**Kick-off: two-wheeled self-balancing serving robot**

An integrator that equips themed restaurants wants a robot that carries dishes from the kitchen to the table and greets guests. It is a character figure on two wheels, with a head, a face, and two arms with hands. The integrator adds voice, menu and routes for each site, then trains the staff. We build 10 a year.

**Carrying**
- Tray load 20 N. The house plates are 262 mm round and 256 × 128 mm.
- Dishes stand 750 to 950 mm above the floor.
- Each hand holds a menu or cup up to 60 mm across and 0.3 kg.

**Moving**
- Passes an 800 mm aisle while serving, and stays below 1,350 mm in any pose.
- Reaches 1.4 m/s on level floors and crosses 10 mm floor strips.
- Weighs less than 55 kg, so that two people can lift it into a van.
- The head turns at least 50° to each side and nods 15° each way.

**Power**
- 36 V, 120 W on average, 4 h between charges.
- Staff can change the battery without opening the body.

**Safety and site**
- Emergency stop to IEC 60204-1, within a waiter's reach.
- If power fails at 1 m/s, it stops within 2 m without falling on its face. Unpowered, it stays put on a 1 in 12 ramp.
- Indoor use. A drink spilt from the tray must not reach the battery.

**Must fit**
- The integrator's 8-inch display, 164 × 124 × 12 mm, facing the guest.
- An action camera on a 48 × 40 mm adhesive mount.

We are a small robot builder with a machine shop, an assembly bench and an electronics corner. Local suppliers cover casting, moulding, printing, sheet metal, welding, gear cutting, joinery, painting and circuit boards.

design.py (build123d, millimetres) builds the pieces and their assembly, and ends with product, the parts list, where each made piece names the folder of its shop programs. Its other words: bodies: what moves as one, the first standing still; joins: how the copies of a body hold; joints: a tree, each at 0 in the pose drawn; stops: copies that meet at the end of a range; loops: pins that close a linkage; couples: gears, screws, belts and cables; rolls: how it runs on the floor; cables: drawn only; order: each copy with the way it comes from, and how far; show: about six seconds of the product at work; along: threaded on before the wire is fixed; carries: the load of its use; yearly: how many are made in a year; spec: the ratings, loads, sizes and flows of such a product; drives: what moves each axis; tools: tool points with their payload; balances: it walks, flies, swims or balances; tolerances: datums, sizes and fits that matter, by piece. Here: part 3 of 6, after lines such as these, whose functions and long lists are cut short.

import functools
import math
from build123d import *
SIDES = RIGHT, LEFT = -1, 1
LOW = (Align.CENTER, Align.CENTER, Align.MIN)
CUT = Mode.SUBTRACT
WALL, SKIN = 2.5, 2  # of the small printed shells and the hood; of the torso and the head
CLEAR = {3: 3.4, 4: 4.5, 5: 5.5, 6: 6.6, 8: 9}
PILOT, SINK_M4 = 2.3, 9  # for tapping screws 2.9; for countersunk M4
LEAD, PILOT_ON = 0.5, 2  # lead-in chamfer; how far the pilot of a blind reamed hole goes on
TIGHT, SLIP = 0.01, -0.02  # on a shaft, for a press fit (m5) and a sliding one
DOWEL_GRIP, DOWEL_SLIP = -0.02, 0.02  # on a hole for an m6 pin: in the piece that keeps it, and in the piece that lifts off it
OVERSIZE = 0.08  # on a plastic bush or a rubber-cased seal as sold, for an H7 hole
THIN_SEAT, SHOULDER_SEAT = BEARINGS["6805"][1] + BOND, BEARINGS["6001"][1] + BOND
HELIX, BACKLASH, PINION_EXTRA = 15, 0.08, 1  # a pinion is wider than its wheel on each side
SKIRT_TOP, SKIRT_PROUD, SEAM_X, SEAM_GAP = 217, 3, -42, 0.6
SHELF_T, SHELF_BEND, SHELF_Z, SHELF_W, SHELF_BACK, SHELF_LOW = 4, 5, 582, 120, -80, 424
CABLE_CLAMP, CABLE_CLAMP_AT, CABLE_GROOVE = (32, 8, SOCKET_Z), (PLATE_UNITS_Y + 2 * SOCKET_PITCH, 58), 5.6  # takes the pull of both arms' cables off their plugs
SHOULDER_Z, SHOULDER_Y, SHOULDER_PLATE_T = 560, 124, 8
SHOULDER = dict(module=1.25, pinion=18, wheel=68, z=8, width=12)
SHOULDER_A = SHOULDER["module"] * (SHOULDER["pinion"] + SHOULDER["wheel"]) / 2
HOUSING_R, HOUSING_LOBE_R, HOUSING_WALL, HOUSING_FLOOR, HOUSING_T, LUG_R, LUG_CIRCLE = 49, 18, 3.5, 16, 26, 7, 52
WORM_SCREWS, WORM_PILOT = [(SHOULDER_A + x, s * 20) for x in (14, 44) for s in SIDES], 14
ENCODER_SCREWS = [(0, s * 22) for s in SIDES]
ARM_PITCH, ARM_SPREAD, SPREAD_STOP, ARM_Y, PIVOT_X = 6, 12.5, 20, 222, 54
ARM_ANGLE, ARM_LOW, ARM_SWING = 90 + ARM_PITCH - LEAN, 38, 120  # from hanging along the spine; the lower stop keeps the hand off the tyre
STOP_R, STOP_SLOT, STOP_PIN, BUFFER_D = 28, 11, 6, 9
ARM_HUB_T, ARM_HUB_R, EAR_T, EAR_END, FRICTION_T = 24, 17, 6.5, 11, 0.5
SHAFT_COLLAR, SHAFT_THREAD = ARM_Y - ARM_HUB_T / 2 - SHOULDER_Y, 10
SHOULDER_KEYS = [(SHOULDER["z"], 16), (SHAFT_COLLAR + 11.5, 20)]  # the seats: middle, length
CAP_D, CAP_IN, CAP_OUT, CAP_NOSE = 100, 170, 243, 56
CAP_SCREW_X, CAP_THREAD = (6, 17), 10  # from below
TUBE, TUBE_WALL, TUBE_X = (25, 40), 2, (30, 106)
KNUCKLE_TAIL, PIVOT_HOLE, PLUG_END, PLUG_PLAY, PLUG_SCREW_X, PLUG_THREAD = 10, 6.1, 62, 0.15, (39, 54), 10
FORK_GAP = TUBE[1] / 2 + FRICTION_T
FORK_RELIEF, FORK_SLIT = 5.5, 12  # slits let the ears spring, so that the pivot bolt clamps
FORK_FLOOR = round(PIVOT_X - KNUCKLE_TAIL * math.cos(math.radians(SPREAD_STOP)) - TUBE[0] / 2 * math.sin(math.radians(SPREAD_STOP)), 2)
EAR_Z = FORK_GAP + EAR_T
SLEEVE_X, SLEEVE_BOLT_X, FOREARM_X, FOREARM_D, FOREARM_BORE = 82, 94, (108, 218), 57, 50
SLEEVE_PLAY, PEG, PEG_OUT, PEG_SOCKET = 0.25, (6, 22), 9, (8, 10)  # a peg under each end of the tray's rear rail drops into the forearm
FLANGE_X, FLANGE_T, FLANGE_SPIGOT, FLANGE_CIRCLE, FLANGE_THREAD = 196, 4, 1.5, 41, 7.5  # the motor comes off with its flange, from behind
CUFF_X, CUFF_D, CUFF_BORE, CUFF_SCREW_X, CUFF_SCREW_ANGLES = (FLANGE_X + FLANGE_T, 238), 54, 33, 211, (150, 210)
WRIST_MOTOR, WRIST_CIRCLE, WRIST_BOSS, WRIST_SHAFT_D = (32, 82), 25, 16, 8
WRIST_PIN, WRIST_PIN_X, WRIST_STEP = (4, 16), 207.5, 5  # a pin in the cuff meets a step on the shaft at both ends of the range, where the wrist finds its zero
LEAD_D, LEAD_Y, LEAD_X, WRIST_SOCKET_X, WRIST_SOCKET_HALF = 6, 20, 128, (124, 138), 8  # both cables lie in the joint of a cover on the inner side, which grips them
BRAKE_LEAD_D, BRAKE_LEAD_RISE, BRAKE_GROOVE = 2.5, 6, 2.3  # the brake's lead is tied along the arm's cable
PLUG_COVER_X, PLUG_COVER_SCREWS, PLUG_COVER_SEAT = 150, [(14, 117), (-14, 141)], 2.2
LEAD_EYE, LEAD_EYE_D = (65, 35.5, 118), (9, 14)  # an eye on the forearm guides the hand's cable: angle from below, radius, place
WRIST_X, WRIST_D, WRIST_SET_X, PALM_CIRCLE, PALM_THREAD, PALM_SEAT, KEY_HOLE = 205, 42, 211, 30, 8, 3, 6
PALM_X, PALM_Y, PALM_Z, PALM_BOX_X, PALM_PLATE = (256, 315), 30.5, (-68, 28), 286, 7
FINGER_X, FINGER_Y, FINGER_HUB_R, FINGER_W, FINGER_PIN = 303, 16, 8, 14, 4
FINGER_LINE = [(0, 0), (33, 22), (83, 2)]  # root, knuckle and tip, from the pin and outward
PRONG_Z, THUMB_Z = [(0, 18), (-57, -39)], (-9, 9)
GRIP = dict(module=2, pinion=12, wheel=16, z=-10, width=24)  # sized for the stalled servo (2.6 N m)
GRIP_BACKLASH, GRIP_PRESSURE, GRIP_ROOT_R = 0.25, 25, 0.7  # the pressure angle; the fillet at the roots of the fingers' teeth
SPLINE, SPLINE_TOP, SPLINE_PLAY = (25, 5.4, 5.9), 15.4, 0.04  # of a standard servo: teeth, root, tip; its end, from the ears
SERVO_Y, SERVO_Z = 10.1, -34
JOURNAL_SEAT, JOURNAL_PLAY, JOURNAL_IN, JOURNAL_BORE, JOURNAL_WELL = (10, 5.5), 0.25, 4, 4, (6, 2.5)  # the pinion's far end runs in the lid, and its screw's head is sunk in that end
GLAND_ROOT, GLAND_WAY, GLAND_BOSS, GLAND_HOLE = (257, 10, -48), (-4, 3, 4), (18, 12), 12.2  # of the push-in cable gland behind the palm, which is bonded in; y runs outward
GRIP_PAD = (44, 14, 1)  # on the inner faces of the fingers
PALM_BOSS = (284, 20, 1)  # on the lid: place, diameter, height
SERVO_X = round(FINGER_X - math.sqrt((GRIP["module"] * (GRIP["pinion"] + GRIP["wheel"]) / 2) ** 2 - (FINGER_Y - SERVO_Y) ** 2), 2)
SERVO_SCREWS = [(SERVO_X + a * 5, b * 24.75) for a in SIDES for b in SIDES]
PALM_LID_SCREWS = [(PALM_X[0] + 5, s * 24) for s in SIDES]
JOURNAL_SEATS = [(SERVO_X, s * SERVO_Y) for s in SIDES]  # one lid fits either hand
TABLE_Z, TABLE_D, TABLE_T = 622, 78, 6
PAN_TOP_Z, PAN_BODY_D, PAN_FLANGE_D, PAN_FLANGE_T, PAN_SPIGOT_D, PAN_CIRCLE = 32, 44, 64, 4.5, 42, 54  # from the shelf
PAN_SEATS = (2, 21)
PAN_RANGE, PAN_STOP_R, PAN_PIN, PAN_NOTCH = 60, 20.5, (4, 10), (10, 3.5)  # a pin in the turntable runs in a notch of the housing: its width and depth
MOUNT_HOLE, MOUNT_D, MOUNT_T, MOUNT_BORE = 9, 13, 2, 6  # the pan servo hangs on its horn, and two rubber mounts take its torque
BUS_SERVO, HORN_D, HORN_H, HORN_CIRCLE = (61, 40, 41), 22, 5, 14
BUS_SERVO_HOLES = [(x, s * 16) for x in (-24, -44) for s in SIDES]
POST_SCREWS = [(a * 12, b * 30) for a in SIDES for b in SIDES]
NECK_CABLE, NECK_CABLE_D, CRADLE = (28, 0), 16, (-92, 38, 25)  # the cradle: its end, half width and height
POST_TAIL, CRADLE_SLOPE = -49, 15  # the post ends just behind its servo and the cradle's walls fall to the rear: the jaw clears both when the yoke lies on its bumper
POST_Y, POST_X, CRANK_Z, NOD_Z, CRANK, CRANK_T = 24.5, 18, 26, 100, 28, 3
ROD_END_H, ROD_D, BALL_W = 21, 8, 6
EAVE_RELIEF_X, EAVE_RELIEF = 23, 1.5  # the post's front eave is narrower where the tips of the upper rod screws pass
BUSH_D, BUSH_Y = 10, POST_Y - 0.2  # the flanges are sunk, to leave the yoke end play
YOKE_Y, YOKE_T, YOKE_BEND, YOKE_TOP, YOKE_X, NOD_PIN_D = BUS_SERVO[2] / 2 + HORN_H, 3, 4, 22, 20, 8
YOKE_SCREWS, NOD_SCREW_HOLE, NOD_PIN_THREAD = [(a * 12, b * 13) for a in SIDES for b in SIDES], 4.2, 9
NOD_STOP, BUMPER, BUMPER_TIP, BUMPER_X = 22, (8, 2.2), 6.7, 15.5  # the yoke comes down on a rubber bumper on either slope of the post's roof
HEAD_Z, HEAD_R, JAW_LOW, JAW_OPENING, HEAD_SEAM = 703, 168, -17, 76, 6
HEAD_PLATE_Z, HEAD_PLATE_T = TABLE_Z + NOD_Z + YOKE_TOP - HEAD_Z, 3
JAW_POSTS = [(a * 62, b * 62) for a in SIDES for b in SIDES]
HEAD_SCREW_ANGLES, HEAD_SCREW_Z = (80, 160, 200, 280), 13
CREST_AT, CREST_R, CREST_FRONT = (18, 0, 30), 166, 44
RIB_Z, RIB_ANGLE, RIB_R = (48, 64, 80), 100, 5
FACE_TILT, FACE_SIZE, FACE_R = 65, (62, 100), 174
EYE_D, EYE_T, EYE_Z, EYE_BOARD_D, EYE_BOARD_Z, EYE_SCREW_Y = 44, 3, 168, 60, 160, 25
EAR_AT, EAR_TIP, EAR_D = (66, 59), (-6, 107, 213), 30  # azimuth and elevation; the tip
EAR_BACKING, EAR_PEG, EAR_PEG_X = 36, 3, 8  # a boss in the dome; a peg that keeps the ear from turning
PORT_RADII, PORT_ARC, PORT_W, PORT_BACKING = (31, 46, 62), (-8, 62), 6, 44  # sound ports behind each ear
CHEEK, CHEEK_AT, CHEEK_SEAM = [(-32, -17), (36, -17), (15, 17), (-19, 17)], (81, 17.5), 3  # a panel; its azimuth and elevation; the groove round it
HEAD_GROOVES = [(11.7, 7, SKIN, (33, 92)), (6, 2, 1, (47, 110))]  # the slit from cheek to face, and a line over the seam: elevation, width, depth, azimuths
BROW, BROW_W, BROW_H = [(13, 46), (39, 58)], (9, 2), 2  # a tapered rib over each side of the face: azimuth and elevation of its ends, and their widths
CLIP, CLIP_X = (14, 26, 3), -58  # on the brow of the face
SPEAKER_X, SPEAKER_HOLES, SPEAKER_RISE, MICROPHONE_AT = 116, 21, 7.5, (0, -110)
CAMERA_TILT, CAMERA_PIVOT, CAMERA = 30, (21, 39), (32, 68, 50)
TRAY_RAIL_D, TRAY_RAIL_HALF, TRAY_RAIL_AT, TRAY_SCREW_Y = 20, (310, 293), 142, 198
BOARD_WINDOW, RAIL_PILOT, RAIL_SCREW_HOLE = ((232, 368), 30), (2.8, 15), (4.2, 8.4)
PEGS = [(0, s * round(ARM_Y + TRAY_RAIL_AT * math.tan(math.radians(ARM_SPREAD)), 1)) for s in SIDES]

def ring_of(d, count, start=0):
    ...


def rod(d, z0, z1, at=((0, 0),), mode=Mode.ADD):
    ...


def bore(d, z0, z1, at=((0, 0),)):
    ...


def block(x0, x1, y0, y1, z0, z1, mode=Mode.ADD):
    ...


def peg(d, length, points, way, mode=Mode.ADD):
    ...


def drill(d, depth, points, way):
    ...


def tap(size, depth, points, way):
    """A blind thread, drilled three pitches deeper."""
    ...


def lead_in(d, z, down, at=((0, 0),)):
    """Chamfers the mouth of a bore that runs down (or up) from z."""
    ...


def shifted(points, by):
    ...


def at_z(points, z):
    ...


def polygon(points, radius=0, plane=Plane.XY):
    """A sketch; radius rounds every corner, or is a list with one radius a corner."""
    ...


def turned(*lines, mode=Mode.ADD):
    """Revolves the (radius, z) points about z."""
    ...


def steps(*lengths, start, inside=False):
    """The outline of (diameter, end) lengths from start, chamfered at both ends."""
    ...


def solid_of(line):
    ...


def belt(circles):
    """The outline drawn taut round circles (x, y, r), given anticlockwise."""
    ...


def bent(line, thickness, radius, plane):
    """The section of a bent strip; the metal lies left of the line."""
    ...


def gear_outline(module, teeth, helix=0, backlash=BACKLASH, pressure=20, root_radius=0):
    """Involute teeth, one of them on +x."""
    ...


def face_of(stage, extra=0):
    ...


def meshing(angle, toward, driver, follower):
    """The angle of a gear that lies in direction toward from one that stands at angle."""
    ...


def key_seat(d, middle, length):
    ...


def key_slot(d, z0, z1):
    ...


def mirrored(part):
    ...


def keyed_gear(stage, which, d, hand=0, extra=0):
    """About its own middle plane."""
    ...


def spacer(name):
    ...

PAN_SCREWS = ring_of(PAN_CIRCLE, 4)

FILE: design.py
SHOULDER_SHAFT_LINE = steps((12 + TIGHT, HOUSING_FLOOR + 8), (16, SHAFT_COLLAR), (12 + SLIP, SHAFT_COLLAR + ARM_HUB_T - 0.5), start=-SHOULDER_PLATE_T + 0.5)


def make_shoulder_shaft():
    with BuildPart() as shaft:
        turned(solid_of(SHOULDER_SHAFT_LINE))
        for key in SHOULDER_KEYS:
            key_seat(12, *key)
        tap(4, SHAFT_THREAD, [(0, 0, SHOULDER_SHAFT_LINE[0][1])], (0, 0, 1))
        tap(4, SHAFT_THREAD, [(0, 0, SHOULDER_SHAFT_LINE[-1][1])], (0, 0, -1))
    return shaft.part


STOP_ENDS = 180 - ARM_LOW, 180 - ARM_LOW - ARM_SWING


def stop_slot():
    """The rubber-sleeved pin in the housing runs in it; its ends lie just past the arm's range."""
    with BuildSketch() as sketch:
        SlotArc(CenterArc((0, 0), STOP_R, STOP_ENDS[1], ARM_SWING), STOP_SLOT)
    return sketch.sketch


SHOULDER_HOLES = (20, ring_of(53, 7, sum(STOP_ENDS) / 2)[2:6])


def make_shoulder_gear():
    with BuildPart() as gear:
        add(keyed_gear(SHOULDER, "wheel", 12))
        extrude(stop_slot(), SHOULDER["width"], both=True, mode=CUT)
        bore(SHOULDER_HOLES[0], -SHOULDER["width"], SHOULDER["width"], SHOULDER_HOLES[1])
    return gear.part


def make_shoulder_pinion():
    return keyed_gear(SHOULDER, "pinion", 10, extra=PINION_EXTRA)


def make_stop_buffer():
    with BuildPart() as buffer:
        rod(BUFFER_D, 0, 12)
        bore(STOP_PIN - 0.1, 0, 12)
    return buffer.part


def make_worm_motor():
    with BuildPart() as motor:
        block(-22, 52, -26, 26, -36, 0)
        fillet(motor.edges().filter_by(Axis.Z), 6)
        peg(38, 66, [(52, 0, -20)], (1, 0, 0))
        rod(WORM_PILOT + 2 * SLIP, 0, 3)
        bore(10.2, -30, 3)
        bore(4, -9, 0, shifted(WORM_SCREWS, (-SHOULDER_A, 0)))
    return motor.part


def make_worm_shaft():
    with BuildPart() as shaft:
        turned(solid_of(steps((10 + SLIP, SHOULDER_PLATE_T + 15), start=-29.8)))
        block(0, 6.2, -1.5, 1.5, SHOULDER_PLATE_T + 3, SHOULDER_PLATE_T + 13)  # its key
    return shaft.part


def make_encoder_reader():
    with BuildPart() as reader:
        rod(35, -17, 0)
        with BuildSketch():
            SlotCenterToCenter(2 * ENCODER_SCREWS[1][1], 9, rotation=90)
        extrude(amount=-3)
        bore(22, -12, 0)
        bore(9, -17, 0)
        bore(CLEAR[3], -3, 0, ENCODER_SCREWS)
    return reader.part


def make_encoder_magnet():
    with BuildPart() as magnet:
        rod(16.5, -5, 0)
        bore(4.3, -5, 0)
    return magnet.part


def make_hub_washer():
    return spacer("Hub washer")


def arm_hub_outline():
    end = PIVOT_X + EAR_END
    half = [(-ARM_HUB_R, ARM_HUB_R), (0, EAR_Z), (end, EAR_Z), (end, FORK_GAP), (FORK_FLOOR, FORK_GAP)]
    with BuildSketch() as sketch:
        add(polygon([*half, *[(x, -y) for x, y in half[::-1]]], [6, 10, 0, 0, 0, 0, 0, 0, 10, 6]))
        with Locations(*[(FORK_FLOOR - FORK_SLIT / 2, s * (FORK_GAP - FORK_RELIEF)) for s in SIDES]):
            SlotCenterToCenter(FORK_SLIT, 2 * FORK_RELIEF, mode=CUT)
    return sketch.sketch


def make_arm_hub():
    half = ARM_HUB_T / 2
    with BuildPart() as hub:
        extrude(arm_hub_outline(), half, both=True)
        bore(12, -half, half)
        lead_in(12, half, True)
        key_slot(12, -half, half)
        drill(PIVOT_HOLE, EAR_T, [(PIVOT_X, EAR_Z, 0)], (0, -1, 0))
        drill(6, EAR_T, [(PIVOT_X, -EAR_Z, 0)], (0, 1, 0))  # tapped: a key tightens the bolt, and the knob locks it
        tap(4, CAP_THREAD, [(x, -EAR_Z, 0) for x in CAP_SCREW_X], (0, 1, 0))
    return hub.part


def make_right_cap():
    """x along the arm, z up, y from the arm's middle plane."""
    inner, outer, nose = ARM_Y - CAP_IN, ARM_Y - CAP_OUT, EAR_Z + WALL + 0.3
    with BuildPart() as cap:
        peg(CAP_D, inner - outer, [(0, outer, 0)], (0, 1, 0))
        fillet(cap.edges().group_by(Axis.Y)[0], 5)
        block(20, CAP_NOSE, outer, 24, -nose, nose)
        drill(CAP_D - 2 * WALL, inner - outer, [(0, outer + WALL, 0)], (0, 1, 0))
        block(20, CAP_NOSE, outer + WALL, inner, WALL - nose, nose - WALL, CUT)
        block(CAP_SCREW_X[0] - 7, 40, outer + 1, 7, -EAR_Z - 4, -EAR_Z)  # seat under the hub
        drill(CLEAR[4], 10, [(x, 0, -EAR_Z) for x in CAP_SCREW_X], (0, 0, -1))
        drill(8.5, 30, [(x, 0, -EAR_Z - 4) for x in CAP_SCREW_X], (0, 0, -1))
        block(PIVOT_X - 11, CAP_NOSE, -11, inner, -nose - 1, nose + 1, CUT)  # clears the pivot bolt and its knob
        for a, b in (((-38, 26), (6, -44)), ((-24, 36), (20, -34)), ((20, -34), (50, 24))):  # creases of the facets
            with BuildSketch(Plane.XZ.offset(-outer)):
                add(polygon(crease(a, b)))
            extrude(amount=-1.4, mode=CUT)
    return cap.part


def crease(a, b, width=2.5):
    across = Vector(a[1] - b[1], b[0] - a[0]).normalized() * (width / 2)
    return [(p[0] + k * across.X, p[1] + k * across.Y) for p, k in ((a, 1), (b, 1), (b, -1), (a, -1))]


def make_left_cap():
    return mirrored(make_right_cap())


# ---------------------------------------------------------------- Arm
PLUG = [size - 2 * TUBE_WALL - 2 * PLUG_PLAY for size in TUBE]


def plug_outline():
    with BuildSketch(Plane.YZ.offset(TUBE_X[0])) as sketch:
        RectangleRounded(*PLUG, 2)
    return sketch.sketch


def make_knuckle():
    with BuildPart() as knuckle:
        block(-KNUCKLE_TAIL, TUBE_X[0], -TUBE[0] / 2, TUBE[0] / 2, -TUBE[1] / 2, TUBE[1] / 2)
        extrude(plug_outline(), PLUG_END - TUBE_X[0])
        bore(PIVOT_HOLE, -TUBE[1], TUBE[1])
        tap(5, PLUG_THREAD, [(x, 0, -PLUG[1] / 2) for x in PLUG_SCREW_X], (0, 0, 1))
    return knuckle.part


def make_friction_washer():
    with BuildPart() as washer:
        rod(20, 0, FRICTION_T)
        bore(6.4, 0, FRICTION_T)
    return washer.part


def make_ball_knob():
    with BuildPart() as knob:
        with Locations((0, 0, -8)):
            Sphere(10)
        block(-10, 10, -10, 10, 0, 5, CUT)
        bore(6, -13, 0)
    return knob.part


def make_arm_tube():
    with BuildPart() as tube:
        with BuildSketch(Plane.YZ.offset(TUBE_X[0])):
            Rectangle(*TUBE)
            Rectangle(TUBE[0] - 2 * TUBE_WALL, TUBE[1] - 2 * TUBE_WALL, mode=CUT)
        extrude(amount=TUBE_X[1] - TUBE_X[0])
        bore(CLEAR[5], -TUBE[1], 0, [(x, 0) for x in PLUG_SCREW_X])
        bore(CLEAR[5], -TUBE[1], TUBE[1], [(SLEEVE_BOLT_X, 0)])
    return tube.part


def cuff_screws(radius):
    """Where the cuff's screws stand at that radius, and their ways out; z along the arm, x down."""
    ways = [(-math.cos(math.radians(a)), math.sin(math.radians(a)), 0) for a in CUFF_SCREW_ANGLES]
    return [((radius * x, radius * y, CUFF_SCREW_X), (x, y, 0)) for x, y, _ in ways]


SLEEVE_Z = TUBE[1] / 2 + WALL


PEG_SOCKET_X = round(TRAY_RAIL_AT / math.cos(math.radians(ARM_SPREAD)) - (TRAY_RAIL_D + PEG_OUT) / 2 * math.sin(math.radians(ARM_PITCH)), 1)


def round_the_arm(s, angle, radius, along):
    """A place by its angle from below toward the outer side."""
    return radius * math.cos(math.radians(angle)), s * radius * math.sin(math.radians(angle)), along


@functools.cache
def forearm_blank():
    """The right forearm with its cover, in one; z along the arm, x down."""
    x0, x1 = FOREARM_X
    with BuildPart() as bosses:
        for x, z in PLUG_COVER_SCREWS:
            block(math.copysign(9, x), 2 * x, LEAD_Y - 10, FOREARM_D / 2, z - 4.5, z + 4.5)
        peg(PEG_SOCKET[0] + 2 * WALL, FOREARM_D / 2, [(0, 0, PEG_SOCKET_X)], (-1, 0, 0))
        rod(FOREARM_D - 2, x0, x1, mode=Mode.INTERSECT)
        bore(WRIST_MOTOR[0] + 1, x0, x1)
    eye = Plane(round_the_arm(RIGHT, *LEAD_EYE), round_the_arm(RIGHT, LEAD_EYE[0], 1, 0), round_the_arm(RIGHT, LEAD_EYE[0] + 90, 1, 0))
    with BuildPart() as forearm:
        rod(FOREARM_D, x0, x1)
        fillet(forearm.edges().group_by(Axis.Z)[0], 4)
        with BuildSketch(Plane.XY.offset(SLEEVE_X)):
            RectangleRounded(2 * SLEEVE_Z, TUBE[0] + 2 * WALL, 3)
        extrude(amount=x0 + 3 - SLEEVE_X)
        with BuildSketch(eye):
            with Locations((-2, 0)):
                SlotCenterToCenter(4, LEAD_EYE_D[1])
            Circle(LEAD_EYE_D[0] / 2, mode=CUT)
        extrude(amount=1.5, both=True)
        bore(FOREARM_BORE + 0.4, x0 + WALL + 1, x1)
        lead_in(FOREARM_BORE + 0.4, x1, True)
        add(bosses.part)
        with BuildSketch(Plane.XY.offset(SLEEVE_X)):  # the tube's socket; its core takes the bolt's squeeze
            Rectangle(*[size + 2 * SLEEVE_PLAY for size in TUBE[::-1]])
            RectangleRounded(*[size - 2 * (TUBE_WALL + SLEEVE_PLAY) for size in TUBE[::-1]], 2, mode=CUT)
        extrude(amount=TUBE_X[1] - SLEEVE_X, mode=CUT)
        drill(CLEAR[5], 60, [(-30, 0, SLEEVE_BOLT_X)], (1, 0, 0))
        drill(*PEG_SOCKET, [(-FOREARM_D / 2, 0, PEG_SOCKET_X)], (1, 0, 0))
        bore(CABLE_GROOVE, x0 - 1, x0 + 2 * WALL, [(0, LEAD_Y)])  # the arm's cable comes in
        bore(BRAKE_GROOVE, x0 - 1, x0 + 2 * WALL, [(-BRAKE_LEAD_RISE, LEAD_Y)])  # and the brake's lead
        drill(CABLE_GROOVE, FOREARM_D / 2, [(0, LEAD_Y, LEAD_X)], (1, 0, 0))  # the hand's cable goes out
        for at, way in cuff_screws(FOREARM_D / 2 - 0.8):
            drill(CLEAR[3], 6, [at], tuple(-v for v in way))
            drill(7, 3, [at], way)
    return forearm.part


def make_right_forearm():
    with BuildPart() as forearm:
        add(forearm_blank())
        block(-FOREARM_D, FOREARM_D, LEAD_Y, FOREARM_D, SLEEVE_X, PLUG_COVER_X, CUT)
        drill(PILOT, 8, [(x, LEAD_Y, z) for x, z in PLUG_COVER_SCREWS], (0, -1, 0))
    return forearm.part


def make_left_forearm():
    return mirrored(make_right_forearm())


def make_right_plug_cover():
    with BuildPart() as cover:
        add(forearm_blank())
        block(-FOREARM_D, FOREARM_D, LEAD_Y, FOREARM_D, SLEEVE_X, PLUG_COVER_X - SEAM_GAP / 2, Mode.INTERSECT)
        drill(3.2, 10, [(x, LEAD_Y, z) for x, z in PLUG_COVER_SCREWS], (0, 1, 0))
        drill(6.2, 10, [(x, LEAD_Y + PLUG_COVER_SEAT, z) for x, z in PLUG_COVER_SCREWS], (0, 1, 0))
    return cover.part


def make_left_plug_cover():
    return mirrored(make_right_plug_cover())


CUFF_LINES = (steps((FOREARM_BORE, FOREARM_X[1]), (CUFF_D, CUFF_X[1]), start=CUFF_X[0]), steps((CUFF_BORE, CUFF_X[1] - 14), (THIN_SEAT, CUFF_X[1]), start=CUFF_X[0], inside=True))
FLANGE_END = CUFF_X[0] + FLANGE_SPIGOT
FLANGE_LINES = steps((FOREARM_BORE, CUFF_X[0]), (CUFF_BORE + 2 * SLIP, FLANGE_END), start=FLANGE_X), steps((WRIST_BOSS, FLANGE_END), start=FLANGE_X, inside=True)
FLANGE_SCREWS = ring_of(FLANGE_CIRCLE, 4, 45)
WRIST_MOTOR_SCREWS = ring_of(WRIST_CIRCLE, 4, 45)


def make_cuff():
    with BuildPart() as cuff:
        turned(CUFF_LINES[0], CUFF_LINES[1][::-1])
        tap(3, FLANGE_THREAD, at_z(FLANGE_SCREWS, CUFF_X[0]), (0, 0, 1))
        drill(WRIST_PIN[0] + DOWEL_GRIP, 15, [(FOREARM_BORE / 2, 0, WRIST_PIN_X)], (-1, 0, 0))
        for at, way in cuff_screws(FOREARM_BORE / 2):
            drill(3, 10, [at], tuple(-v for v in way))
        drill(KEY_HOLE, 15, [(-FOREARM_BORE / 2, 0, WRIST_SET_X)], (1, 0, 0))  # way in for the set screw
    return cuff.part


def make_motor_flange():
    with BuildPart() as flange:
        turned(FLANGE_LINES[0], FLANGE_LINES[1][::-1])
        bore(CLEAR[3], FLANGE_X, FLANGE_END, WRIST_MOTOR_SCREWS + FLANGE_SCREWS)
    return flange.part


WRIST_LINE = steps((25 + SLIP, CUFF_X[1] - 14), (25 + TIGHT, CUFF_X[1]), (28, CUFF_X[1] + 2), (WRIST_D, PALM_X[0]), start=WRIST_X)
WRIST_BORE = steps((WRIST_SHAFT_D, FLANGE_X + 24), start=WRIST_X, inside=True)[:-2] + [(WRIST_SHAFT_D / 2, FLANGE_X + 24)]
PALM_SCREWS = ring_of(PALM_CIRCLE, 4)


def make_wrist_shaft():
    with BuildPart() as shaft:
        turned(solid_of(WRIST_LINE))
        turned(solid_of(WRIST_BORE), mode=CUT)
        drill(4, 12.5, [(-12.5, 0, WRIST_SET_X)], (1, 0, 0))
        block(-WRIST_PIN[0] / 2, WRIST_D, -WRIST_D, WRIST_D, WRIST_X, WRIST_X + WRIST_STEP, CUT)
        tap(3, PALM_THREAD, at_z(PALM_SCREWS, PALM_X[0]), (0, 0, -1))
    return shaft.part


def make_wrist_motor():
    with BuildPart() as motor:
        turned(solid_of(steps((WRIST_MOTOR[0] - 4, -WRIST_MOTOR[1] + 10), (WRIST_MOTOR[0] - 1, -34), (WRIST_MOTOR[0], 0), (WRIST_BOSS + 2 * SLIP, 2.5), start=-WRIST_MOTOR[1])))
        block(-WRIST_SOCKET_HALF, WRIST_SOCKET_HALF, 12, LEAD_Y + 3.5, *[x - FLANGE_X for x in WRIST_SOCKET_X])  # keyed sockets, for the arm's cable, the brake's and the hand's
        bore(3, -7, 0, WRIST_MOTOR_SCREWS)
        bore(WRIST_SHAFT_D + 0.2, -7, 3)
    return motor.part


def make_wrist_motor_shaft():
    with BuildPart() as shaft:
        turned(solid_of(steps((WRIST_SHAFT_D + SLIP, 21), start=-6.8)))
        block(-5, -3, -5, 5, 6, 21, CUT)
    return shaft.part


# ---------------------------------------------------------------- Hand: the right one, whose forked finger is at -y
FINGER_PINS = [(FINGER_X, s * FINGER_Y) for s in SIDES]
PALM_INSIDE = (PALM_Z[0] + PALM_PLATE, PALM_Z[1] - PALM_PLATE)


def palm_plate(z0, z1):
    extrude(polygon([(PALM_X[0], -PALM_Y), (PALM_X[1], -PALM_Y), (PALM_X[1], PALM_Y), (PALM_X[0], PALM_Y)], [5, 16, 16, 5], Plane.XY.offset(z0)), z1 - z0)


def gland_place(s):
    """On the face of its boss."""
    out = Vector(GLAND_WAY[0], s * GLAND_WAY[1], GLAND_WAY[2]).normalized()
    return Plane(Vector(GLAND_ROOT[0], s * GLAND_ROOT[1], GLAND_ROOT[2]) + out * GLAND_BOSS[1], z_dir=out)

def make_right_palm():
    (low, high), gland = PALM_INSIDE, gland_place(RIGHT)
    with BuildPart() as palm:
        palm_plate(PALM_Z[0], high)
        fillet(palm.edges().group_by(Axis.Z)[0], 3)
        peg(GLAND_BOSS[0], GLAND_BOSS[1] + 10, [gland.origin], -gland.z_dir)
        block(PALM_BOX_X, 330, -40, 40, low, high, CUT)
        block(PALM_X[0] + 4, PALM_BOX_X, -PALM_Y + 2.5, PALM_Y - 2.5, SERVO_Z, high, CUT)
        block(SERVO_X - 10.3, PALM_BOX_X, -20.6, 20.6, low, SERVO_Z, CUT)
        rod(9, high - 14, high, PALM_LID_SCREWS)
        bore(PILOT, high - 10, high, PALM_LID_SCREWS)
        bore(PILOT, SERVO_Z - 9, SERVO_Z, SERVO_SCREWS)
        bore(FINGER_PIN + 0.25, low - 5, low, FINGER_PINS)
        drill(CLEAR[3], 4, [(PALM_X[0], y, z) for y, z in PALM_SCREWS], (1, 0, 0))
        drill(6.5, 2, [(PALM_X[0] + PALM_SEAT, y, z) for y, z in PALM_SCREWS], (1, 0, 0))  # the heads are sunk, to clear the pinion
        block(PALM_X[0] + 3, PALM_BOX_X, 3 - PALM_Y, -20, low, low + 12, CUT)  # the servo's lead leaves its end face, and slides in with it
        block(PALM_X[0] + 3, SERVO_X, -20, -2, low, SERVO_Z - 8, CUT)  # its way behind the servo, to the gland
        drill(GLAND_HOLE, GLAND_BOSS[1], [gland.origin], -gland.z_dir)
        drill(8, GLAND_BOSS[1] + 7, [gland.origin], -gland.z_dir)
    return palm.part


def make_left_palm():
    return mirrored(make_right_palm())


def make_palm_lid():
    high = PALM_INSIDE[1]
    with BuildPart() as lid:
        palm_plate(high, PALM_Z[1])
        fillet(lid.edges().group_by(Axis.Z)[-1], 3)
        rod(PALM_BOSS[1], PALM_Z[1], PALM_Z[1] + PALM_BOSS[2], [(PALM_BOSS[0], 0)])
        bore(3.2, high, PALM_Z[1], PALM_LID_SCREWS)
        bore(6.2, high + 2.5, PALM_Z[1], PALM_LID_SCREWS)
        bore(FINGER_PIN + 0.25, high, high + 3.5, FINGER_PINS)
        bore(JOURNAL_SEAT[0], high, high + JOURNAL_SEAT[1], JOURNAL_SEATS)
        lead_in(JOURNAL_SEAT[0], high, False, JOURNAL_SEATS)
    return lid.part


def finger(out, levels, turn, first, last):
    """A finger about its pin. It bows toward out, has a prong at each level, and teeth from angle first to last."""
    low, high = PALM_INSIDE
    line = [(x, out * y) for x, y in FINGER_LINE]
    sector = [(0, 0), *[(30 * math.cos(a := math.radians(first + (last - first) * k / 4)), 30 * math.sin(a)) for k in range(5)]]
    z0, z1 = face_of(GRIP)
    with BuildPart() as gear:
        extrude(gear_outline(GRIP["module"], GRIP["wheel"], 0, GRIP_BACKLASH, GRIP_PRESSURE, GRIP_ROOT_R).moved(Pos(0, 0, z0) * Rot(0, 0, turn)), z1 - z0, dir=(0, 0, 1))
        extrude(polygon(sector), 40, both=True, mode=Mode.INTERSECT)
    with BuildPart() as part:
        for z0, z1 in levels:
            with BuildSketch(Plane.XY.offset(z0)):
                for a, b in zip(line, line[1:]):
                    add(polygon(crease(a, b, FINGER_W)))
                with Locations(*line[1:]):
                    Circle(FINGER_W / 2)
            extrude(amount=z1 - z0)
        chamfer(part.edges().filter_by(Plane.XY), 1.5)
        rod(2 * FINGER_HUB_R, low + 0.3, high - 0.3)
        if len(levels) > 1:  # web between the prongs
            extrude(polygon(crease(line[0], (0.6 * line[1][0], 0.6 * line[1][1]), 8), plane=Plane.XY.offset(levels[1][1] - 2)), levels[0][0] - levels[1][1] + 4)
        add(gear.part)
        bore(FINGER_PIN + 0.3, low, high)
    return part.part


def make_right_finger():
    return finger(-1, PRONG_Z, 90, 56.25, 213.75)


def make_right_thumb():
    return finger(1, [THUMB_Z], meshing(90, 90, GRIP["wheel"], GRIP["wheel"]), 225, 315)


def make_left_finger():
    return mirrored(make_right_finger())


def make_left_thumb():
    return mirrored(make_right_thumb())


def make_grip_pad():
    with BuildPart() as pad:
        Box(*GRIP_PAD, align=LOW)
    return pad.part


def make_gland():
    with BuildPart() as gland:
        turned([(0, -8), (6, -8), (6, 5.5), (7.5, 5.5), (7.5, 17), (6, 22), (0, 22)])
        for z0, z1 in ((0, 3.5), (7, 15)):
            with BuildSketch(Plane.XY.offset(z0)):
                RegularPolygon(7.6, 6, major_radius=False)
            extrude(amount=z1 - z0)
        bore(LEAD_D, -8, 22)
    return gland.part


GRIP_PINION_ANGLE = meshing(90, math.degrees(math.atan2(FINGER_Y - SERVO_Y, SERVO_X - FINGER_X)), GRIP["wheel"], GRIP["pinion"])


GRIP_PINION_Z = face_of(GRIP)[0] - SERVO_Z, face_of(GRIP, PINION_EXTRA)[1] - SERVO_Z
JOURNAL_R, JOURNAL_END = (JOURNAL_SEAT[0] - JOURNAL_PLAY) / 2, PALM_INSIDE[1] + JOURNAL_IN - SERVO_Z
PINION_SCREW_Z = JOURNAL_END - JOURNAL_WELL[1]
JOURNAL_LINE = [(JOURNAL_R, GRIP_PINION_Z[1]), (JOURNAL_R, JOURNAL_END - LEAD), (JOURNAL_R - LEAD, JOURNAL_END)]


def spline_outline(play=0):
    count, root, tip = SPLINE
    return [point for pair in zip(ring_of(tip + play, count), ring_of(root + play, count, 180 / count)) for point in pair]


def make_grip_pinion():
    """From the servo's ears; it takes the 25-tooth spline."""
    z0, z1 = GRIP_PINION_Z
    with BuildPart() as pinion:
        extrude(gear_outline(GRIP["module"], GRIP["pinion"], 0, GRIP_BACKLASH, GRIP_PRESSURE).moved(Pos(0, 0, z0)), z1 - z0, dir=(0, 0, 1))
        turned(solid_of(JOURNAL_LINE))
        extrude(polygon(spline_outline(SPLINE_PLAY), plane=Plane.XY.offset(z0)), SPLINE_TOP - z0, mode=CUT)
        bore(CLEAR[3], z0, z1)
        bore(JOURNAL_BORE, z1, JOURNAL_END)
        bore(JOURNAL_WELL[0], PINION_SCREW_Z, JOURNAL_END)
    return pinion.part


def make_grip_servo():
    with BuildPart() as servo:
        block(-30.3, 10.1, -10, 10, -26.7, 10)
        block(-37.35, 17.15, -10, 10, 0, 2.5)
        block(10.1, 13.6, -3.5, 3.5, -24.5, -20)  # the lead's strain relief
        rod(13, 10, 11.6)
        bore(4.4, 0, 2.5, [(x, s * 5) for x in (-34.85, 14.65) for s in SIDES])
        bore(6.3, 9.6, 11.6)
    return servo.part


def make_grip_spline():
    with BuildPart() as spline:
        rod(SPLINE[2], 9.6, 11.6)
        extrude(polygon(spline_outline(), plane=Plane.XY.offset(11.6)), SPLINE_TOP - 11.6)
        bore(3, 10.6, SPLINE_TOP)
    return spline.part


# ---------------------------------------------------------------- Neck
PAN_HOUSING_LINES = (steps((PAN_SPIGOT_D, 0), (PAN_FLANGE_D, PAN_FLANGE_T), (PAN_BODY_D, PAN_TOP_Z), start=-2),
                     steps((33, PAN_SEATS[0]), (THIN_SEAT, PAN_TOP_Z), start=-2, inside=True))
HORN_Z = HORN_H - SHELF_T - MOUNT_T
TABLE_TOP = TABLE_Z - SHELF_Z
TURNTABLE_LINES = (steps((25 + TIGHT, PAN_SEATS[1] + 7), (28, TABLE_TOP - TABLE_T), (TABLE_D, TABLE_TOP), start=HORN_Z), [(10.5, HORN_Z + 4), (10.5, TABLE_TOP)])
HORN_SCREWS = ring_of(HORN_CIRCLE, 4, 45)
PAN_NOTCH_HALF = PAN_RANGE - 2 * math.degrees(math.asin((PAN_NOTCH[0] - PAN_PIN[0]) / 4 / PAN_STOP_R))


def pan_notch():
    with BuildSketch() as sketch:
        SlotArc(CenterArc((0, 0), PAN_STOP_R, 180 - PAN_NOTCH_HALF, 2 * PAN_NOTCH_HALF), PAN_NOTCH[0])
    return sketch.sketch


def make_pan_housing():
    with BuildPart() as housing:
        turned(PAN_HOUSING_LINES[0], PAN_HOUSING_LINES[1][::-1])
        bore(CLEAR[3], 0, PAN_FLANGE_T, PAN_SCREWS)
        extrude(pan_notch().moved(Pos(0, 0, PAN_TOP_Z)), PAN_NOTCH[1], dir=(0, 0, -1), mode=CUT)
    return housing.part


def make_pan_spacer():
    return spacer("Pan spacer")


def make_turntable():
    with BuildPart() as table:
        turned(solid_of(TURNTABLE_LINES[0]))
        turned(solid_of(TURNTABLE_LINES[1]), mode=CUT)
        bore(CLEAR[3], HORN_Z, HORN_Z + 4, HORN_SCREWS)
        bore(4, TABLE_TOP - TABLE_T, TABLE_TOP, POST_SCREWS)
        bore(NECK_CABLE_D, TABLE_TOP - TABLE_T, TABLE_TOP, [NECK_CABLE])
        bore(PAN_PIN[0] + DOWEL_GRIP, TABLE_TOP - TABLE_T, TABLE_TOP, [(-PAN_STOP_R, 0)])
    return table.part


def make_servo_mount():
    with BuildPart() as mount:
        r, hole, low = MOUNT_BORE / 2, MOUNT_HOLE / 2, -SHELF_T - MOUNT_T
        turned([(r, low), (hole, low), (hole + 0.8, -SHELF_T - 1), (hole + 0.8, -SHELF_T), (hole, -SHELF_T), (hole, 0), (MOUNT_D / 2, 0), (MOUNT_D / 2, MOUNT_T), (r, MOUNT_T)])
    return mount.part


def make_nod_bumper():
    with BuildPart() as bumper:
        turned([(0, 0), (BUMPER[0] / 2, 0), (BUMPER_TIP / 2, -BUMPER[1]), (0, -BUMPER[1])])
    return bumper.part


def make_bus_servo():
    length, width, height = BUS_SERVO
    with BuildPart() as servo:
        block(13 - length, 13, -width / 2, width / 2, -height, 0)
        fillet(servo.edges().filter_by(Axis.Z), 3)
        bore(8.2, -height, 0)
        bore(3, -6, 0, BUS_SERVO_HOLES)
        bore(3, -height, 6 - height, BUS_SERVO_HOLES)
    return servo.part


def make_servo_horn():
    """Horn and idler, on one shaft."""
    height = BUS_SERVO[2]
    with BuildPart() as horn:
        rod(8, -height - 1, 1)
        for z0, z1 in ((0.2, HORN_H), (-height - HORN_H, -height - 0.2)):
            rod(HORN_D, z0, z1)
            bore(3, z0, z1, HORN_SCREWS)
    return horn.part


ROOF_R = YOKE_TOP - YOKE_T - BUMPER[1]
ROOF = {s: Pos(0, 0, NOD_Z) * Rot(0, s * NOD_STOP, 0) * Pos(s * BUMPER_X, 0, ROOF_R) for s in SIDES}


def make_neck_post():
    half, tall = BUS_SERVO[2] / 2 + 0.1, BUS_SERVO[1] / 2 + 0.3
    top, eaves = CRANK_Z + tall + 4, (ROOF[LEFT] * Pos(BUMPER[0] - 1, 0, 0)).position
    roof = [(eaves.X, eaves.Z), (0, NOD_Z + ROOF_R / math.cos(math.radians(NOD_STOP))), (-eaves.X, eaves.Z)]
    rim = lambda x: CRADLE[2] + (x + 60) * math.tan(math.radians(CRADLE_SLOPE))
    with BuildPart() as post:
        extrude(polygon([(POST_TAIL, 3), (POST_X, 3), (POST_X, NOD_Z - 20), *roof, (-POST_X, NOD_Z - 20), (-POST_X, top + 10), (-30, top), (POST_TAIL, top)], [0, 0, 30, 2, ROOF_R, 2, 30, 10, 10, 4], Plane.XZ), POST_Y, both=True)
        rod(TABLE_D - 2, 0, 4)
        extrude(polygon([(POST_TAIL, -POST_Y), (POST_TAIL, POST_Y), *[(x, s * CRADLE[1]) for x, s in ((-60, 1), (CRADLE[0], 1), (CRADLE[0], -1), (-60, -1))]], [0, 0, 6, 6, 6, 6], Plane.XY.offset(3)), CRADLE[2] - 3)
        block(CRADLE[0], -60, WALL - CRADLE[1], CRADLE[1] - WALL, 5.5, CRADLE[2], CUT)  # an open cradle guards the back of the servo
        extrude(polygon([(-60, CRADLE[2]), (CRADLE[0], CRADLE[2]), (CRADLE[0], rim(CRADLE[0]))], plane=Plane.XZ), CRADLE[1], both=True, mode=CUT)
        extrude(polygon([(CRADLE[0] + 8, 10), (-66, 10), *[(x, rim(x) - 5) for x in (-66, CRADLE[0] + 8)]], plane=Plane.XZ), CRADLE[1], both=True, mode=CUT)
        block(-60, 13.3, -half, half, CRANK_Z - tall, CRANK_Z + tall, CUT)
        extrude(polygon([(-60, CRANK_Z - 11.5), (11.5, CRANK_Z - 11.5), (11.5, CRANK_Z + 11.5), (-60, CRANK_Z + 11.5)], [0, 11, 11, 0], Plane.XZ), POST_Y + 2, both=True, mode=CUT)
        block(-11, 12, -18, 18, CRANK_Z, NOD_Z - 12, CUT)
        drill(CLEAR[3], 2 * POST_Y, [(x, -POST_Y, CRANK_Z + z) for x, z in BUS_SERVO_HOLES], (0, 1, 0))
        drill(BUSH_D, 2 * POST_Y, [(0, -POST_Y, NOD_Z)], (0, 1, 0))
        for s in SIDES:
            drill(16, 1, [(0, s * BUSH_Y, NOD_Z)], (0, s, 0))
            block(EAVE_RELIEF_X, eaves.X, s * (POST_Y - EAVE_RELIEF), s * POST_Y, NOD_Z - ROOF_R, NOD_Z + ROOF_R, CUT)
        bore(CLEAR[4], 0, 4, POST_SCREWS)
        rod(NECK_CABLE_D - 0.4, -TABLE_T - 0.5, 0, [NECK_CABLE])  # lines the turntable's hole against chafing
        bore(NECK_CABLE_D - 3, -TABLE_T - 0.5, 4, [NECK_CABLE])
        drill(10, 20, [(5, 0, top + 12)], (1, 0, 0))  # the servo's lead comes in
    return post.part


def make_crank():
    with BuildPart() as crank:
        extrude(belt([(0, 0, HORN_D / 2), (CRANK, 0, 6)]), CRANK_T, dir=(0, 0, 1))
        bore(CLEAR[3], 0, CRANK_T, HORN_SCREWS)
        bore(3, 0, CRANK_T, [(CRANK, 0)])
    return crank.part


def make_rod_end():
    with BuildPart() as end:
        peg(12, 4.5, [(0, -2.25, 0)], (0, 1, 0))
        rod(5.4, -ROD_END_H, -5.2)
        Sphere(4, mode=CUT)
        bore(3, -ROD_END_H, 10 - ROD_END_H)
    return end.part


def make_rod_end_ball():
    with BuildPart() as ball:
        Sphere(3.97)
        block(-4, 4, -BALL_W / 2, BALL_W / 2, -4, 4, Mode.INTERSECT)
        drill(3, 8, [(0, -4, 0)], (0, 1, 0))
    return ball.part


def make_rod_sleeve():
    return spacer("Rod sleeve")


def make_bush():
    with BuildPart() as bush:
        outside = (BUSH_D + OVERSIZE) / 2
        turned([(4.02, 1), (7.5, 1), (7.5, 0), (outside, 0), (outside, -9), (4.02, -9)])
    return bush.part


NOD_PIN_LINE = steps((NOD_PIN_D - 0.04, YOKE_Y + 0.1), start=-YOKE_Y - 0.1)


def make_nod_pin():
    with BuildPart() as pin:
        turned(solid_of(NOD_PIN_LINE))
        for s in SIDES:
            tap(4, NOD_PIN_THREAD, [(0, 0, s * (YOKE_Y + 0.1))], (0, 0, -s))
    return pin.part


YOKE_OUT = YOKE_Y + 0.1 + YOKE_T
YOKE_LINE = [(YOKE_OUT, -10), (YOKE_OUT, YOKE_TOP), (-YOKE_OUT, YOKE_TOP), (-YOKE_OUT, -10)]
YOKE_CHEEK = [(-YOKE_X, YOKE_TOP), (-YOKE_X, 4), (-8, -9), (CRANK + 7, -7), (CRANK + 7, 7), (YOKE_X, 9), (YOKE_X, YOKE_TOP)]


def make_yoke():
    with BuildPart() as yoke:
        extrude(bent(YOKE_LINE, YOKE_T, YOKE_BEND, Plane.YZ), 50, both=True)
        extrude(polygon(YOKE_CHEEK, plane=Plane.XZ), 50, both=True, mode=Mode.INTERSECT)
        drill(NOD_SCREW_HOLE, 100, [(0, -50, 0)], (0, 1, 0))
        drill(3, 100, [(CRANK, -50, 0)], (0, 1, 0))
        bore(3, 15, YOKE_TOP, YOKE_SCREWS)
    return yoke.part


# ---------------------------------------------------------------- Head
def on_head(azimuth, elevation, radius=HEAD_R):
    a, e = math.radians(azimuth), math.radians(elevation)
    return Vector(math.cos(e) * math.cos(a), math.cos(e) * math.sin(a), math.sin(e)) * radius


def ear_plane(s):
    """On the dome at the ear's root; x points at the tip."""
    out = on_head(s * EAR_AT[0], EAR_AT[1], 1)
    tip = Vector(EAR_TIP[0], s * EAR_TIP[1], EAR_TIP[2])
    return Plane(out * HEAD_R, tip - out * tip.dot(out), out)


def make_head_plate():
    with BuildPart() as plate:
        with BuildSketch():
            RectangleRounded(*[2 * JAW_POSTS[-1][0] + 14] * 2, 7)
            with PolarLocations(45, 4):
                RectangleRounded(28, 56, 12, mode=CUT)
        extrude(amount=HEAD_PLATE_T)
        bore(CLEAR[3], 0, HEAD_PLATE_T, YOKE_SCREWS)
        bore(3.2, 0, HEAD_PLATE_T, JAW_POSTS)
    return plate.part


SPEAKER_SCREWS = [(SPEAKER_X + a * SPEAKER_HOLES, b * SPEAKER_HOLES) for a in SIDES for b in SIDES]
JAW_FLOOR = JAW_LOW + SKIN


def head_screws(radius):
    ways = [on_head(a, 0, 1) for a in HEAD_SCREW_ANGLES]
    return [(way * radius + Vector(0, 0, HEAD_SCREW_Z), way) for way in ways]


def make_jaw_shell():
    lip = HEAD_R - SKIN - 0.4
    line = [(JAW_OPENING, JAW_LOW), (HEAD_R - 2, JAW_LOW), (HEAD_R, HEAD_SEAM - 0.3), (lip, HEAD_SEAM - 0.3), (lip - 1.2, 20), (lip - 4, 20), (lip - 3, 2), (lip - 0.4, -1), (HEAD_R - 1.8 - SKIN, JAW_FLOOR), (JAW_OPENING, JAW_FLOOR)]
    with BuildPart() as jaw:
        revolve(polygon(line, [0, 13, 0, 0, 0, 0, 0, 0, 10, 0], Plane.XZ), Axis.Z)
        rod(10, JAW_FLOOR, HEAD_PLATE_Z, JAW_POSTS)
        bore(PILOT, HEAD_PLATE_Z - 12, HEAD_PLATE_Z, JAW_POSTS)
        for at, way in head_screws(lip - 2):
            peg(9, 8, [at], -way)
            drill(PILOT, 14, [at + way * 3], -way)
        rod(8, JAW_FLOOR, JAW_FLOOR + SPEAKER_RISE, SPEAKER_SCREWS)
        bore(PILOT, JAW_FLOOR - 1, JAW_FLOOR + SPEAKER_RISE, SPEAKER_SCREWS)
        for k in range(-3, 4):  # loudspeaker grille
            block(SPEAKER_X + 6 * k - 1.5, SPEAKER_X + 6 * k + 1.5, -15, 15, JAW_LOW, JAW_FLOOR, CUT)
        rod(14, JAW_FLOOR, JAW_FLOOR + 6, [MICROPHONE_AT])
        bore(9.9, JAW_FLOOR, JAW_FLOOR + 6, [MICROPHONE_AT])
        bore(3, JAW_LOW, JAW_FLOOR, [MICROPHONE_AT])
    return jaw.part


def crest(inset):
    with BuildPart() as fin:
        section = polygon([(100, -38 + inset), (CREST_R - inset, -9 + inset), (CREST_R - inset, 9 - inset), (100, 38 - inset)], [0, 6 - inset, 6 - inset, 0], Plane.XY)
        revolve(section.moved(Pos(*CREST_AT)), Axis(CREST_AT, (0, -1, 0)), 175)
        extrude(polygon([(CREST_FRONT + 14 - inset, 120), (CREST_FRONT - 3 - inset, 210), (250, 210), (250, 0), (CREST_FRONT + 14 - inset, 0)], plane=Plane.XZ), 50, both=True, mode=CUT)
    return fin.part


def cheek_seam(s, grow=0):
    """The groove round a cheek panel or, grown, the thicker wall behind it."""
    out = on_head(s * CHEEK_AT[0], CHEEK_AT[1], 1)
    with BuildSketch() as ring:
        add(polygon([(-s * x, y) for x, y in CHEEK], 2 * CHEEK_SEAM))
        if grow:
            offset(amount=grow)
        else:
            offset(amount=-CHEEK_SEAM, mode=CUT)
    with BuildPart() as seam:
        extrude(ring.sketch.moved(Plane(out * (HEAD_R - 12), Vector(0, 0, 1).cross(out), out).location), 14, dir=out)
        Sphere(HEAD_R - SKIN + 0.2 - grow, mode=CUT)
        if grow:
            Sphere(HEAD_R - SKIN / 2, mode=Mode.INTERSECT)
    return seam.part


def head_band(s, elevation, width, radii, azimuths):
    """A strip that runs level round one side of the dome, between two radii."""
    first, last = sorted(s * a for a in azimuths)
    with BuildPart() as band:
        with BuildSketch(Plane.XZ.rotated((0, 0, first))):
            with PolarLocations(sum(radii) / 2, 1, elevation):
                Rectangle(radii[1] - radii[0], width)
        revolve(axis=Axis.Z, revolution_arc=last - first)
    return band.part


def brow(s):
    root, tip = [on_head(s * azimuth, elevation) for azimuth, elevation in BROW]
    half, out = (tip - root).length / 2, (root + tip).normalized()
    outline = [(-half, -BROW_W[0] / 2), (half, -BROW_W[1] / 2), (half, BROW_W[1] / 2), (-half, BROW_W[0] / 2)]
    with BuildPart() as rib:
        extrude(polygon(outline, plane=Plane(out * (HEAD_R - 10), tip - root, out)), 15, dir=out)
        Sphere(HEAD_R + BROW_H, rotation=(0, 0, 180), mode=Mode.INTERSECT)
    return rib.part


def sound_ports(s, radii=PORT_RADII, width=PORT_W):
    with BuildSketch() as sketch:
        for radius in radii:
            SlotArc(CenterArc((0, 0), radius, -s * PORT_ARC[0], -s * (PORT_ARC[1] - PORT_ARC[0])), width)
    return sketch.sketch


def port_backing(s):
    """A thicker wall behind the sound ports, for the bars between them."""
    ear, patch = ear_plane(s), sound_ports(s, PORT_RADII[1:2], PORT_BACKING)
    with BuildPart() as backing:
        extrude(patch.moved(ear.location), 30, dir=-ear.z_dir)
        Sphere(HEAD_R - SKIN / 2, mode=Mode.INTERSECT)
        Sphere(HEAD_R - 2 * SKIN, mode=CUT)
    return backing.part


def make_dome():
    outer, room, cheeks, ports = crest(0), crest(SKIN), [cheek_seam(s) for s in SIDES], {s: sound_ports(s) for s in SIDES}
    grooves = [head_band(s, elevation, width, (HEAD_R - depth, HEAD_R + 1), azimuths) for s in SIDES for elevation, width, depth, azimuths in HEAD_GROOVES]
    elevation, width, depth, (first, last) = HEAD_GROOVES[0]
    backings = [*[port_backing(s) for s in SIDES], *[cheek_seam(s, SKIN) for s in SIDES],
                *[head_band(s, elevation, width + 2 * SKIN, (HEAD_R - depth - SKIN, HEAD_R - SKIN / 4), (first - 1, last + 1)) for s in SIDES]]
    brows = [brow(s) for s in SIDES]
    with BuildPart() as dome:
        Sphere(HEAD_R, rotation=(0, 0, 30), arc_size1=0, align=None)
        add([outer, *brows])
        for z in RIB_Z:
            with BuildSketch(Plane.XZ.rotated((0, 0, 180 - RIB_ANGLE / 2))):
                with Locations((math.sqrt((HEAD_R + 2.5) ** 2 - z * z), z)):
                    RegularPolygon(RIB_R, 6, rotation=math.degrees(math.asin(z / HEAD_R)) + 30)
            revolve(axis=Axis.Z, revolution_arc=RIB_ANGLE)
        Sphere(HEAD_R - SKIN, rotation=(0, 0, 30), arc_size1=0, align=None, mode=CUT)
        add(room, mode=CUT)
        for backing in backings:
            add(backing)
        block(-200, 200, -200, 200, -10, HEAD_SEAM + 0.3, CUT)
        with BuildSketch(Plane(Rot(0, FACE_TILT, 0) * Pos(0, 0, 100))):
            Ellipse(FACE_SIZE[0] - 9, FACE_SIZE[1] - 9)
        extrude(amount=80, mode=CUT)
        for s in SIDES:
            ear = ear_plane(s)
            peg(EAR_BACKING, 3.5, [ear.origin - ear.z_dir * 1.5], -ear.z_dir)
            drill(EAR_D - 5.7, 5, [ear.origin - ear.z_dir * 1.5], ear.z_dir)
            drill(3.2, 8, [ear.origin], -ear.z_dir)
            drill(EAR_PEG + 0.5, 8, [ear.origin + ear.x_dir * EAR_PEG_X], -ear.z_dir)
            extrude(ports[s].moved(ear.location), 24, dir=-ear.z_dir, mode=CUT)
        add(cheeks, mode=CUT)
        add(grooves, mode=CUT)
        for at, way in head_screws(HEAD_R - 1.2):
            drill(3.2, 6, [at], -way)
            drill(7, 3, [at], way)
    return dome.part


EYE_SCREWS = [(0, s * EYE_SCREW_Y) for s in SIDES]


def make_face_disc():
    with BuildPart() as face:
        with BuildSketch(Plane.XY.offset(100)):
            Ellipse(*FACE_SIZE)
        extrude(amount=80)
        Sphere(FACE_R, rotation=(90, 0, 90), mode=Mode.INTERSECT)
        Sphere(HEAD_R + 0.1, rotation=(90, 0, 90), mode=CUT)
        with BuildPart(mode=CUT):
            with BuildSketch(Plane.XY.offset(100)):
                Ellipse(FACE_SIZE[0] - 9, FACE_SIZE[1] - 9)
            extrude(amount=80)
            Sphere(FACE_R - WALL, rotation=(90, 0, 90), mode=Mode.INTERSECT)
        with Locations(Rot(0, math.degrees(math.asin(CLIP_X / FACE_R)), 0) * Pos(0, 0, FACE_R)):
            Box(*CLIP[:2], 2 * CLIP[2])
        rod(EYE_BOARD_D - 2, EYE_BOARD_Z + 4, EYE_Z + 2.5)
        rod(7, EYE_BOARD_Z, EYE_BOARD_Z + 4, EYE_SCREWS)
        bore(EYE_D - 4, EYE_BOARD_Z, FACE_R)
        bore(EYE_D + 0.3, EYE_Z, FACE_R + 1)
        bore(PILOT, EYE_BOARD_Z, EYE_BOARD_Z + 9, EYE_SCREWS)
    return face.part


def make_eye():
    with BuildPart() as eye:
        rod(EYE_D, 0, EYE_T)
    return eye.part


def make_eye_board():
    with BuildPart() as board:
        rod(EYE_BOARD_D, 0, 1.6)
        bore(3.2, 0, 1.6, EYE_SCREWS)
    return board.part


def make_ear():
    plane = ear_plane(LEFT)
    tip = plane.to_local_coords(Vector(*EAR_TIP))
    root = Vector(0, 0, 7)
    with BuildPart() as ear:
        with BuildSketch(Plane(root + (tip - root) * 0.1, (0, 1, 0), tip - root)):
            Ellipse(11, 8)
        with BuildSketch(Plane(tip, (0, 1, 0), tip - root)):
            Ellipse(5, 4.5)
        loft()
        fillet(ear.faces().sort_by(Axis.Z)[-1].edges(), 3)
        revolve(polygon([(0, 0.2), (EAR_D / 2, 0.2), (EAR_D / 2, 19), (0, 19)], [0, 0, 11, 0], Plane.XZ), Axis.Z)
        rod(EAR_D - 6, -1.5, 1)
        rod(EAR_PEG, -4.5, 0, [(EAR_PEG_X, 0)])
        bore(PILOT, -1.5, 9)
    return ear.part


def make_speaker():
    with BuildPart() as speaker:
        with BuildSketch():
            RectangleRounded(52, 52, 6)
        extrude(amount=1.5)
        turned([(0, 1.5), (23, 1.5), (14, 14), (18, 14), (18, 26), (0, 26)])
        bore(3.4, 0, 1.5, shifted(SPEAKER_SCREWS, (-SPEAKER_X, 0)))
    return speaker.part


def make_microphone():
    with BuildPart() as microphone:
        rod(9.7, 0, 6.7)
    return microphone.part


def make_camera_foot():
    x, z = CAMERA_PIVOT
    with BuildPart() as foot:
        with BuildSketch(Plane.XY.offset(-4)):
            RectangleRounded(48, 40, 8)
        extrude(amount=11)
        with Locations((0, 0, -HEAD_R)):
            Sphere(HEAD_R + 0.05, rotation=(90, 0, 90), mode=CUT)
        extrude(polygon([(-20, 6), (18, 6), (x + 8, z - 10), (x + 8, z + 8), (x - 8, z + 8), (x - 10, z - 12), (-16, 16)], [0, 0, 4, 7, 7, 4, 3], Plane.XZ), 8, both=True)
        for s in SIDES:  # the slots between the three prongs
            block(0, 40, s * 1.5, s * 4.7, z - 9, z + 9, CUT)
        drill(5.2, 8, [(x, 0, z)], (0, -1, 0))
        drill(5.2, 4.7, [(x, 0, z)], (0, 1, 0))
        drill(5, 8, [(x, 0, z)], (0, 1, 0))
    return foot.part


def make_camera():
    """About its pivot."""
    depth, width, height = CAMERA
    with BuildPart() as camera:
        block(-depth / 2, depth / 2, -width / 2, width / 2, 15, 15 + height)
        fillet(camera.edges(), 5)
        with BuildSketch(Plane.YZ.offset(8 - depth / 2)):  # the seam of the case's door
            with Locations((0, 15 + height / 2)):
                Rectangle(width + 2, height + 2)
                RectangleRounded(width - 2, height - 2, 4, mode=CUT)
        extrude(amount=1.5, mode=CUT)
        block(depth / 2, depth / 2 + 11, 0, 30, height - 20, height + 10)  # lens port
        drill(22, 2, [(depth / 2 + 11, 15, height - 5)], (-1, 0, 0))
        block(-12, 12, -14, 14, height + 15, height + 19)  # latch of the case
        peg(11, 4, [(0, -width / 2, 28)], (0, -1, 0))
        peg(11, 3, [(depth / 2, -16, 30)], (1, 0, 0))
        for s in SIDES:
            extrude(polygon([(-7.5, 16), (-7.5, -7.5), (7.5, -7.5), (7.5, 16)], [0, 7, 7, 0], Plane.XZ.offset(s * 3.1)), 1.55, both=True)
        drill(5.2, 20, [(0, -10, 0)], (0, 1, 0))
    return camera.part


def make_thumb_screw():
    with BuildPart() as screw:
        rod(5, -16, 0)
        rod(11, 0, 16)
        with BuildSketch(Plane.XY.offset(16)):
            RegularPolygon(10, 6)
        extrude(amount=9)
    return screw.part


# ---------------------------------------------------------------- Tray
def tray_rail(half):
    with BuildPart() as rail:
        peg(TRAY_RAIL_D, 2 * half, [(0, -half, 0)], (0, 1, 0))
        bore(RAIL_PILOT[0], TRAY_RAIL_D / 2 - RAIL_PILOT[1], TRAY_RAIL_D, [(0, s * TRAY_SCREW_Y) for s in SIDES])
    return rail.part


PEG_HOLE = PEG[0] + 0.1, PEG[1] - PEG_OUT


def make_rear_rail():
    with BuildPart() as rail:
        add(tray_rail(TRAY_RAIL_HALF[0]))
        drill(*PEG_HOLE, at_z(PEGS, -TRAY_RAIL_D / 2), (0, 0, 1))
    return rail.part


def make_front_rail():
    return tray_rail(TRAY_RAIL_HALF[1])
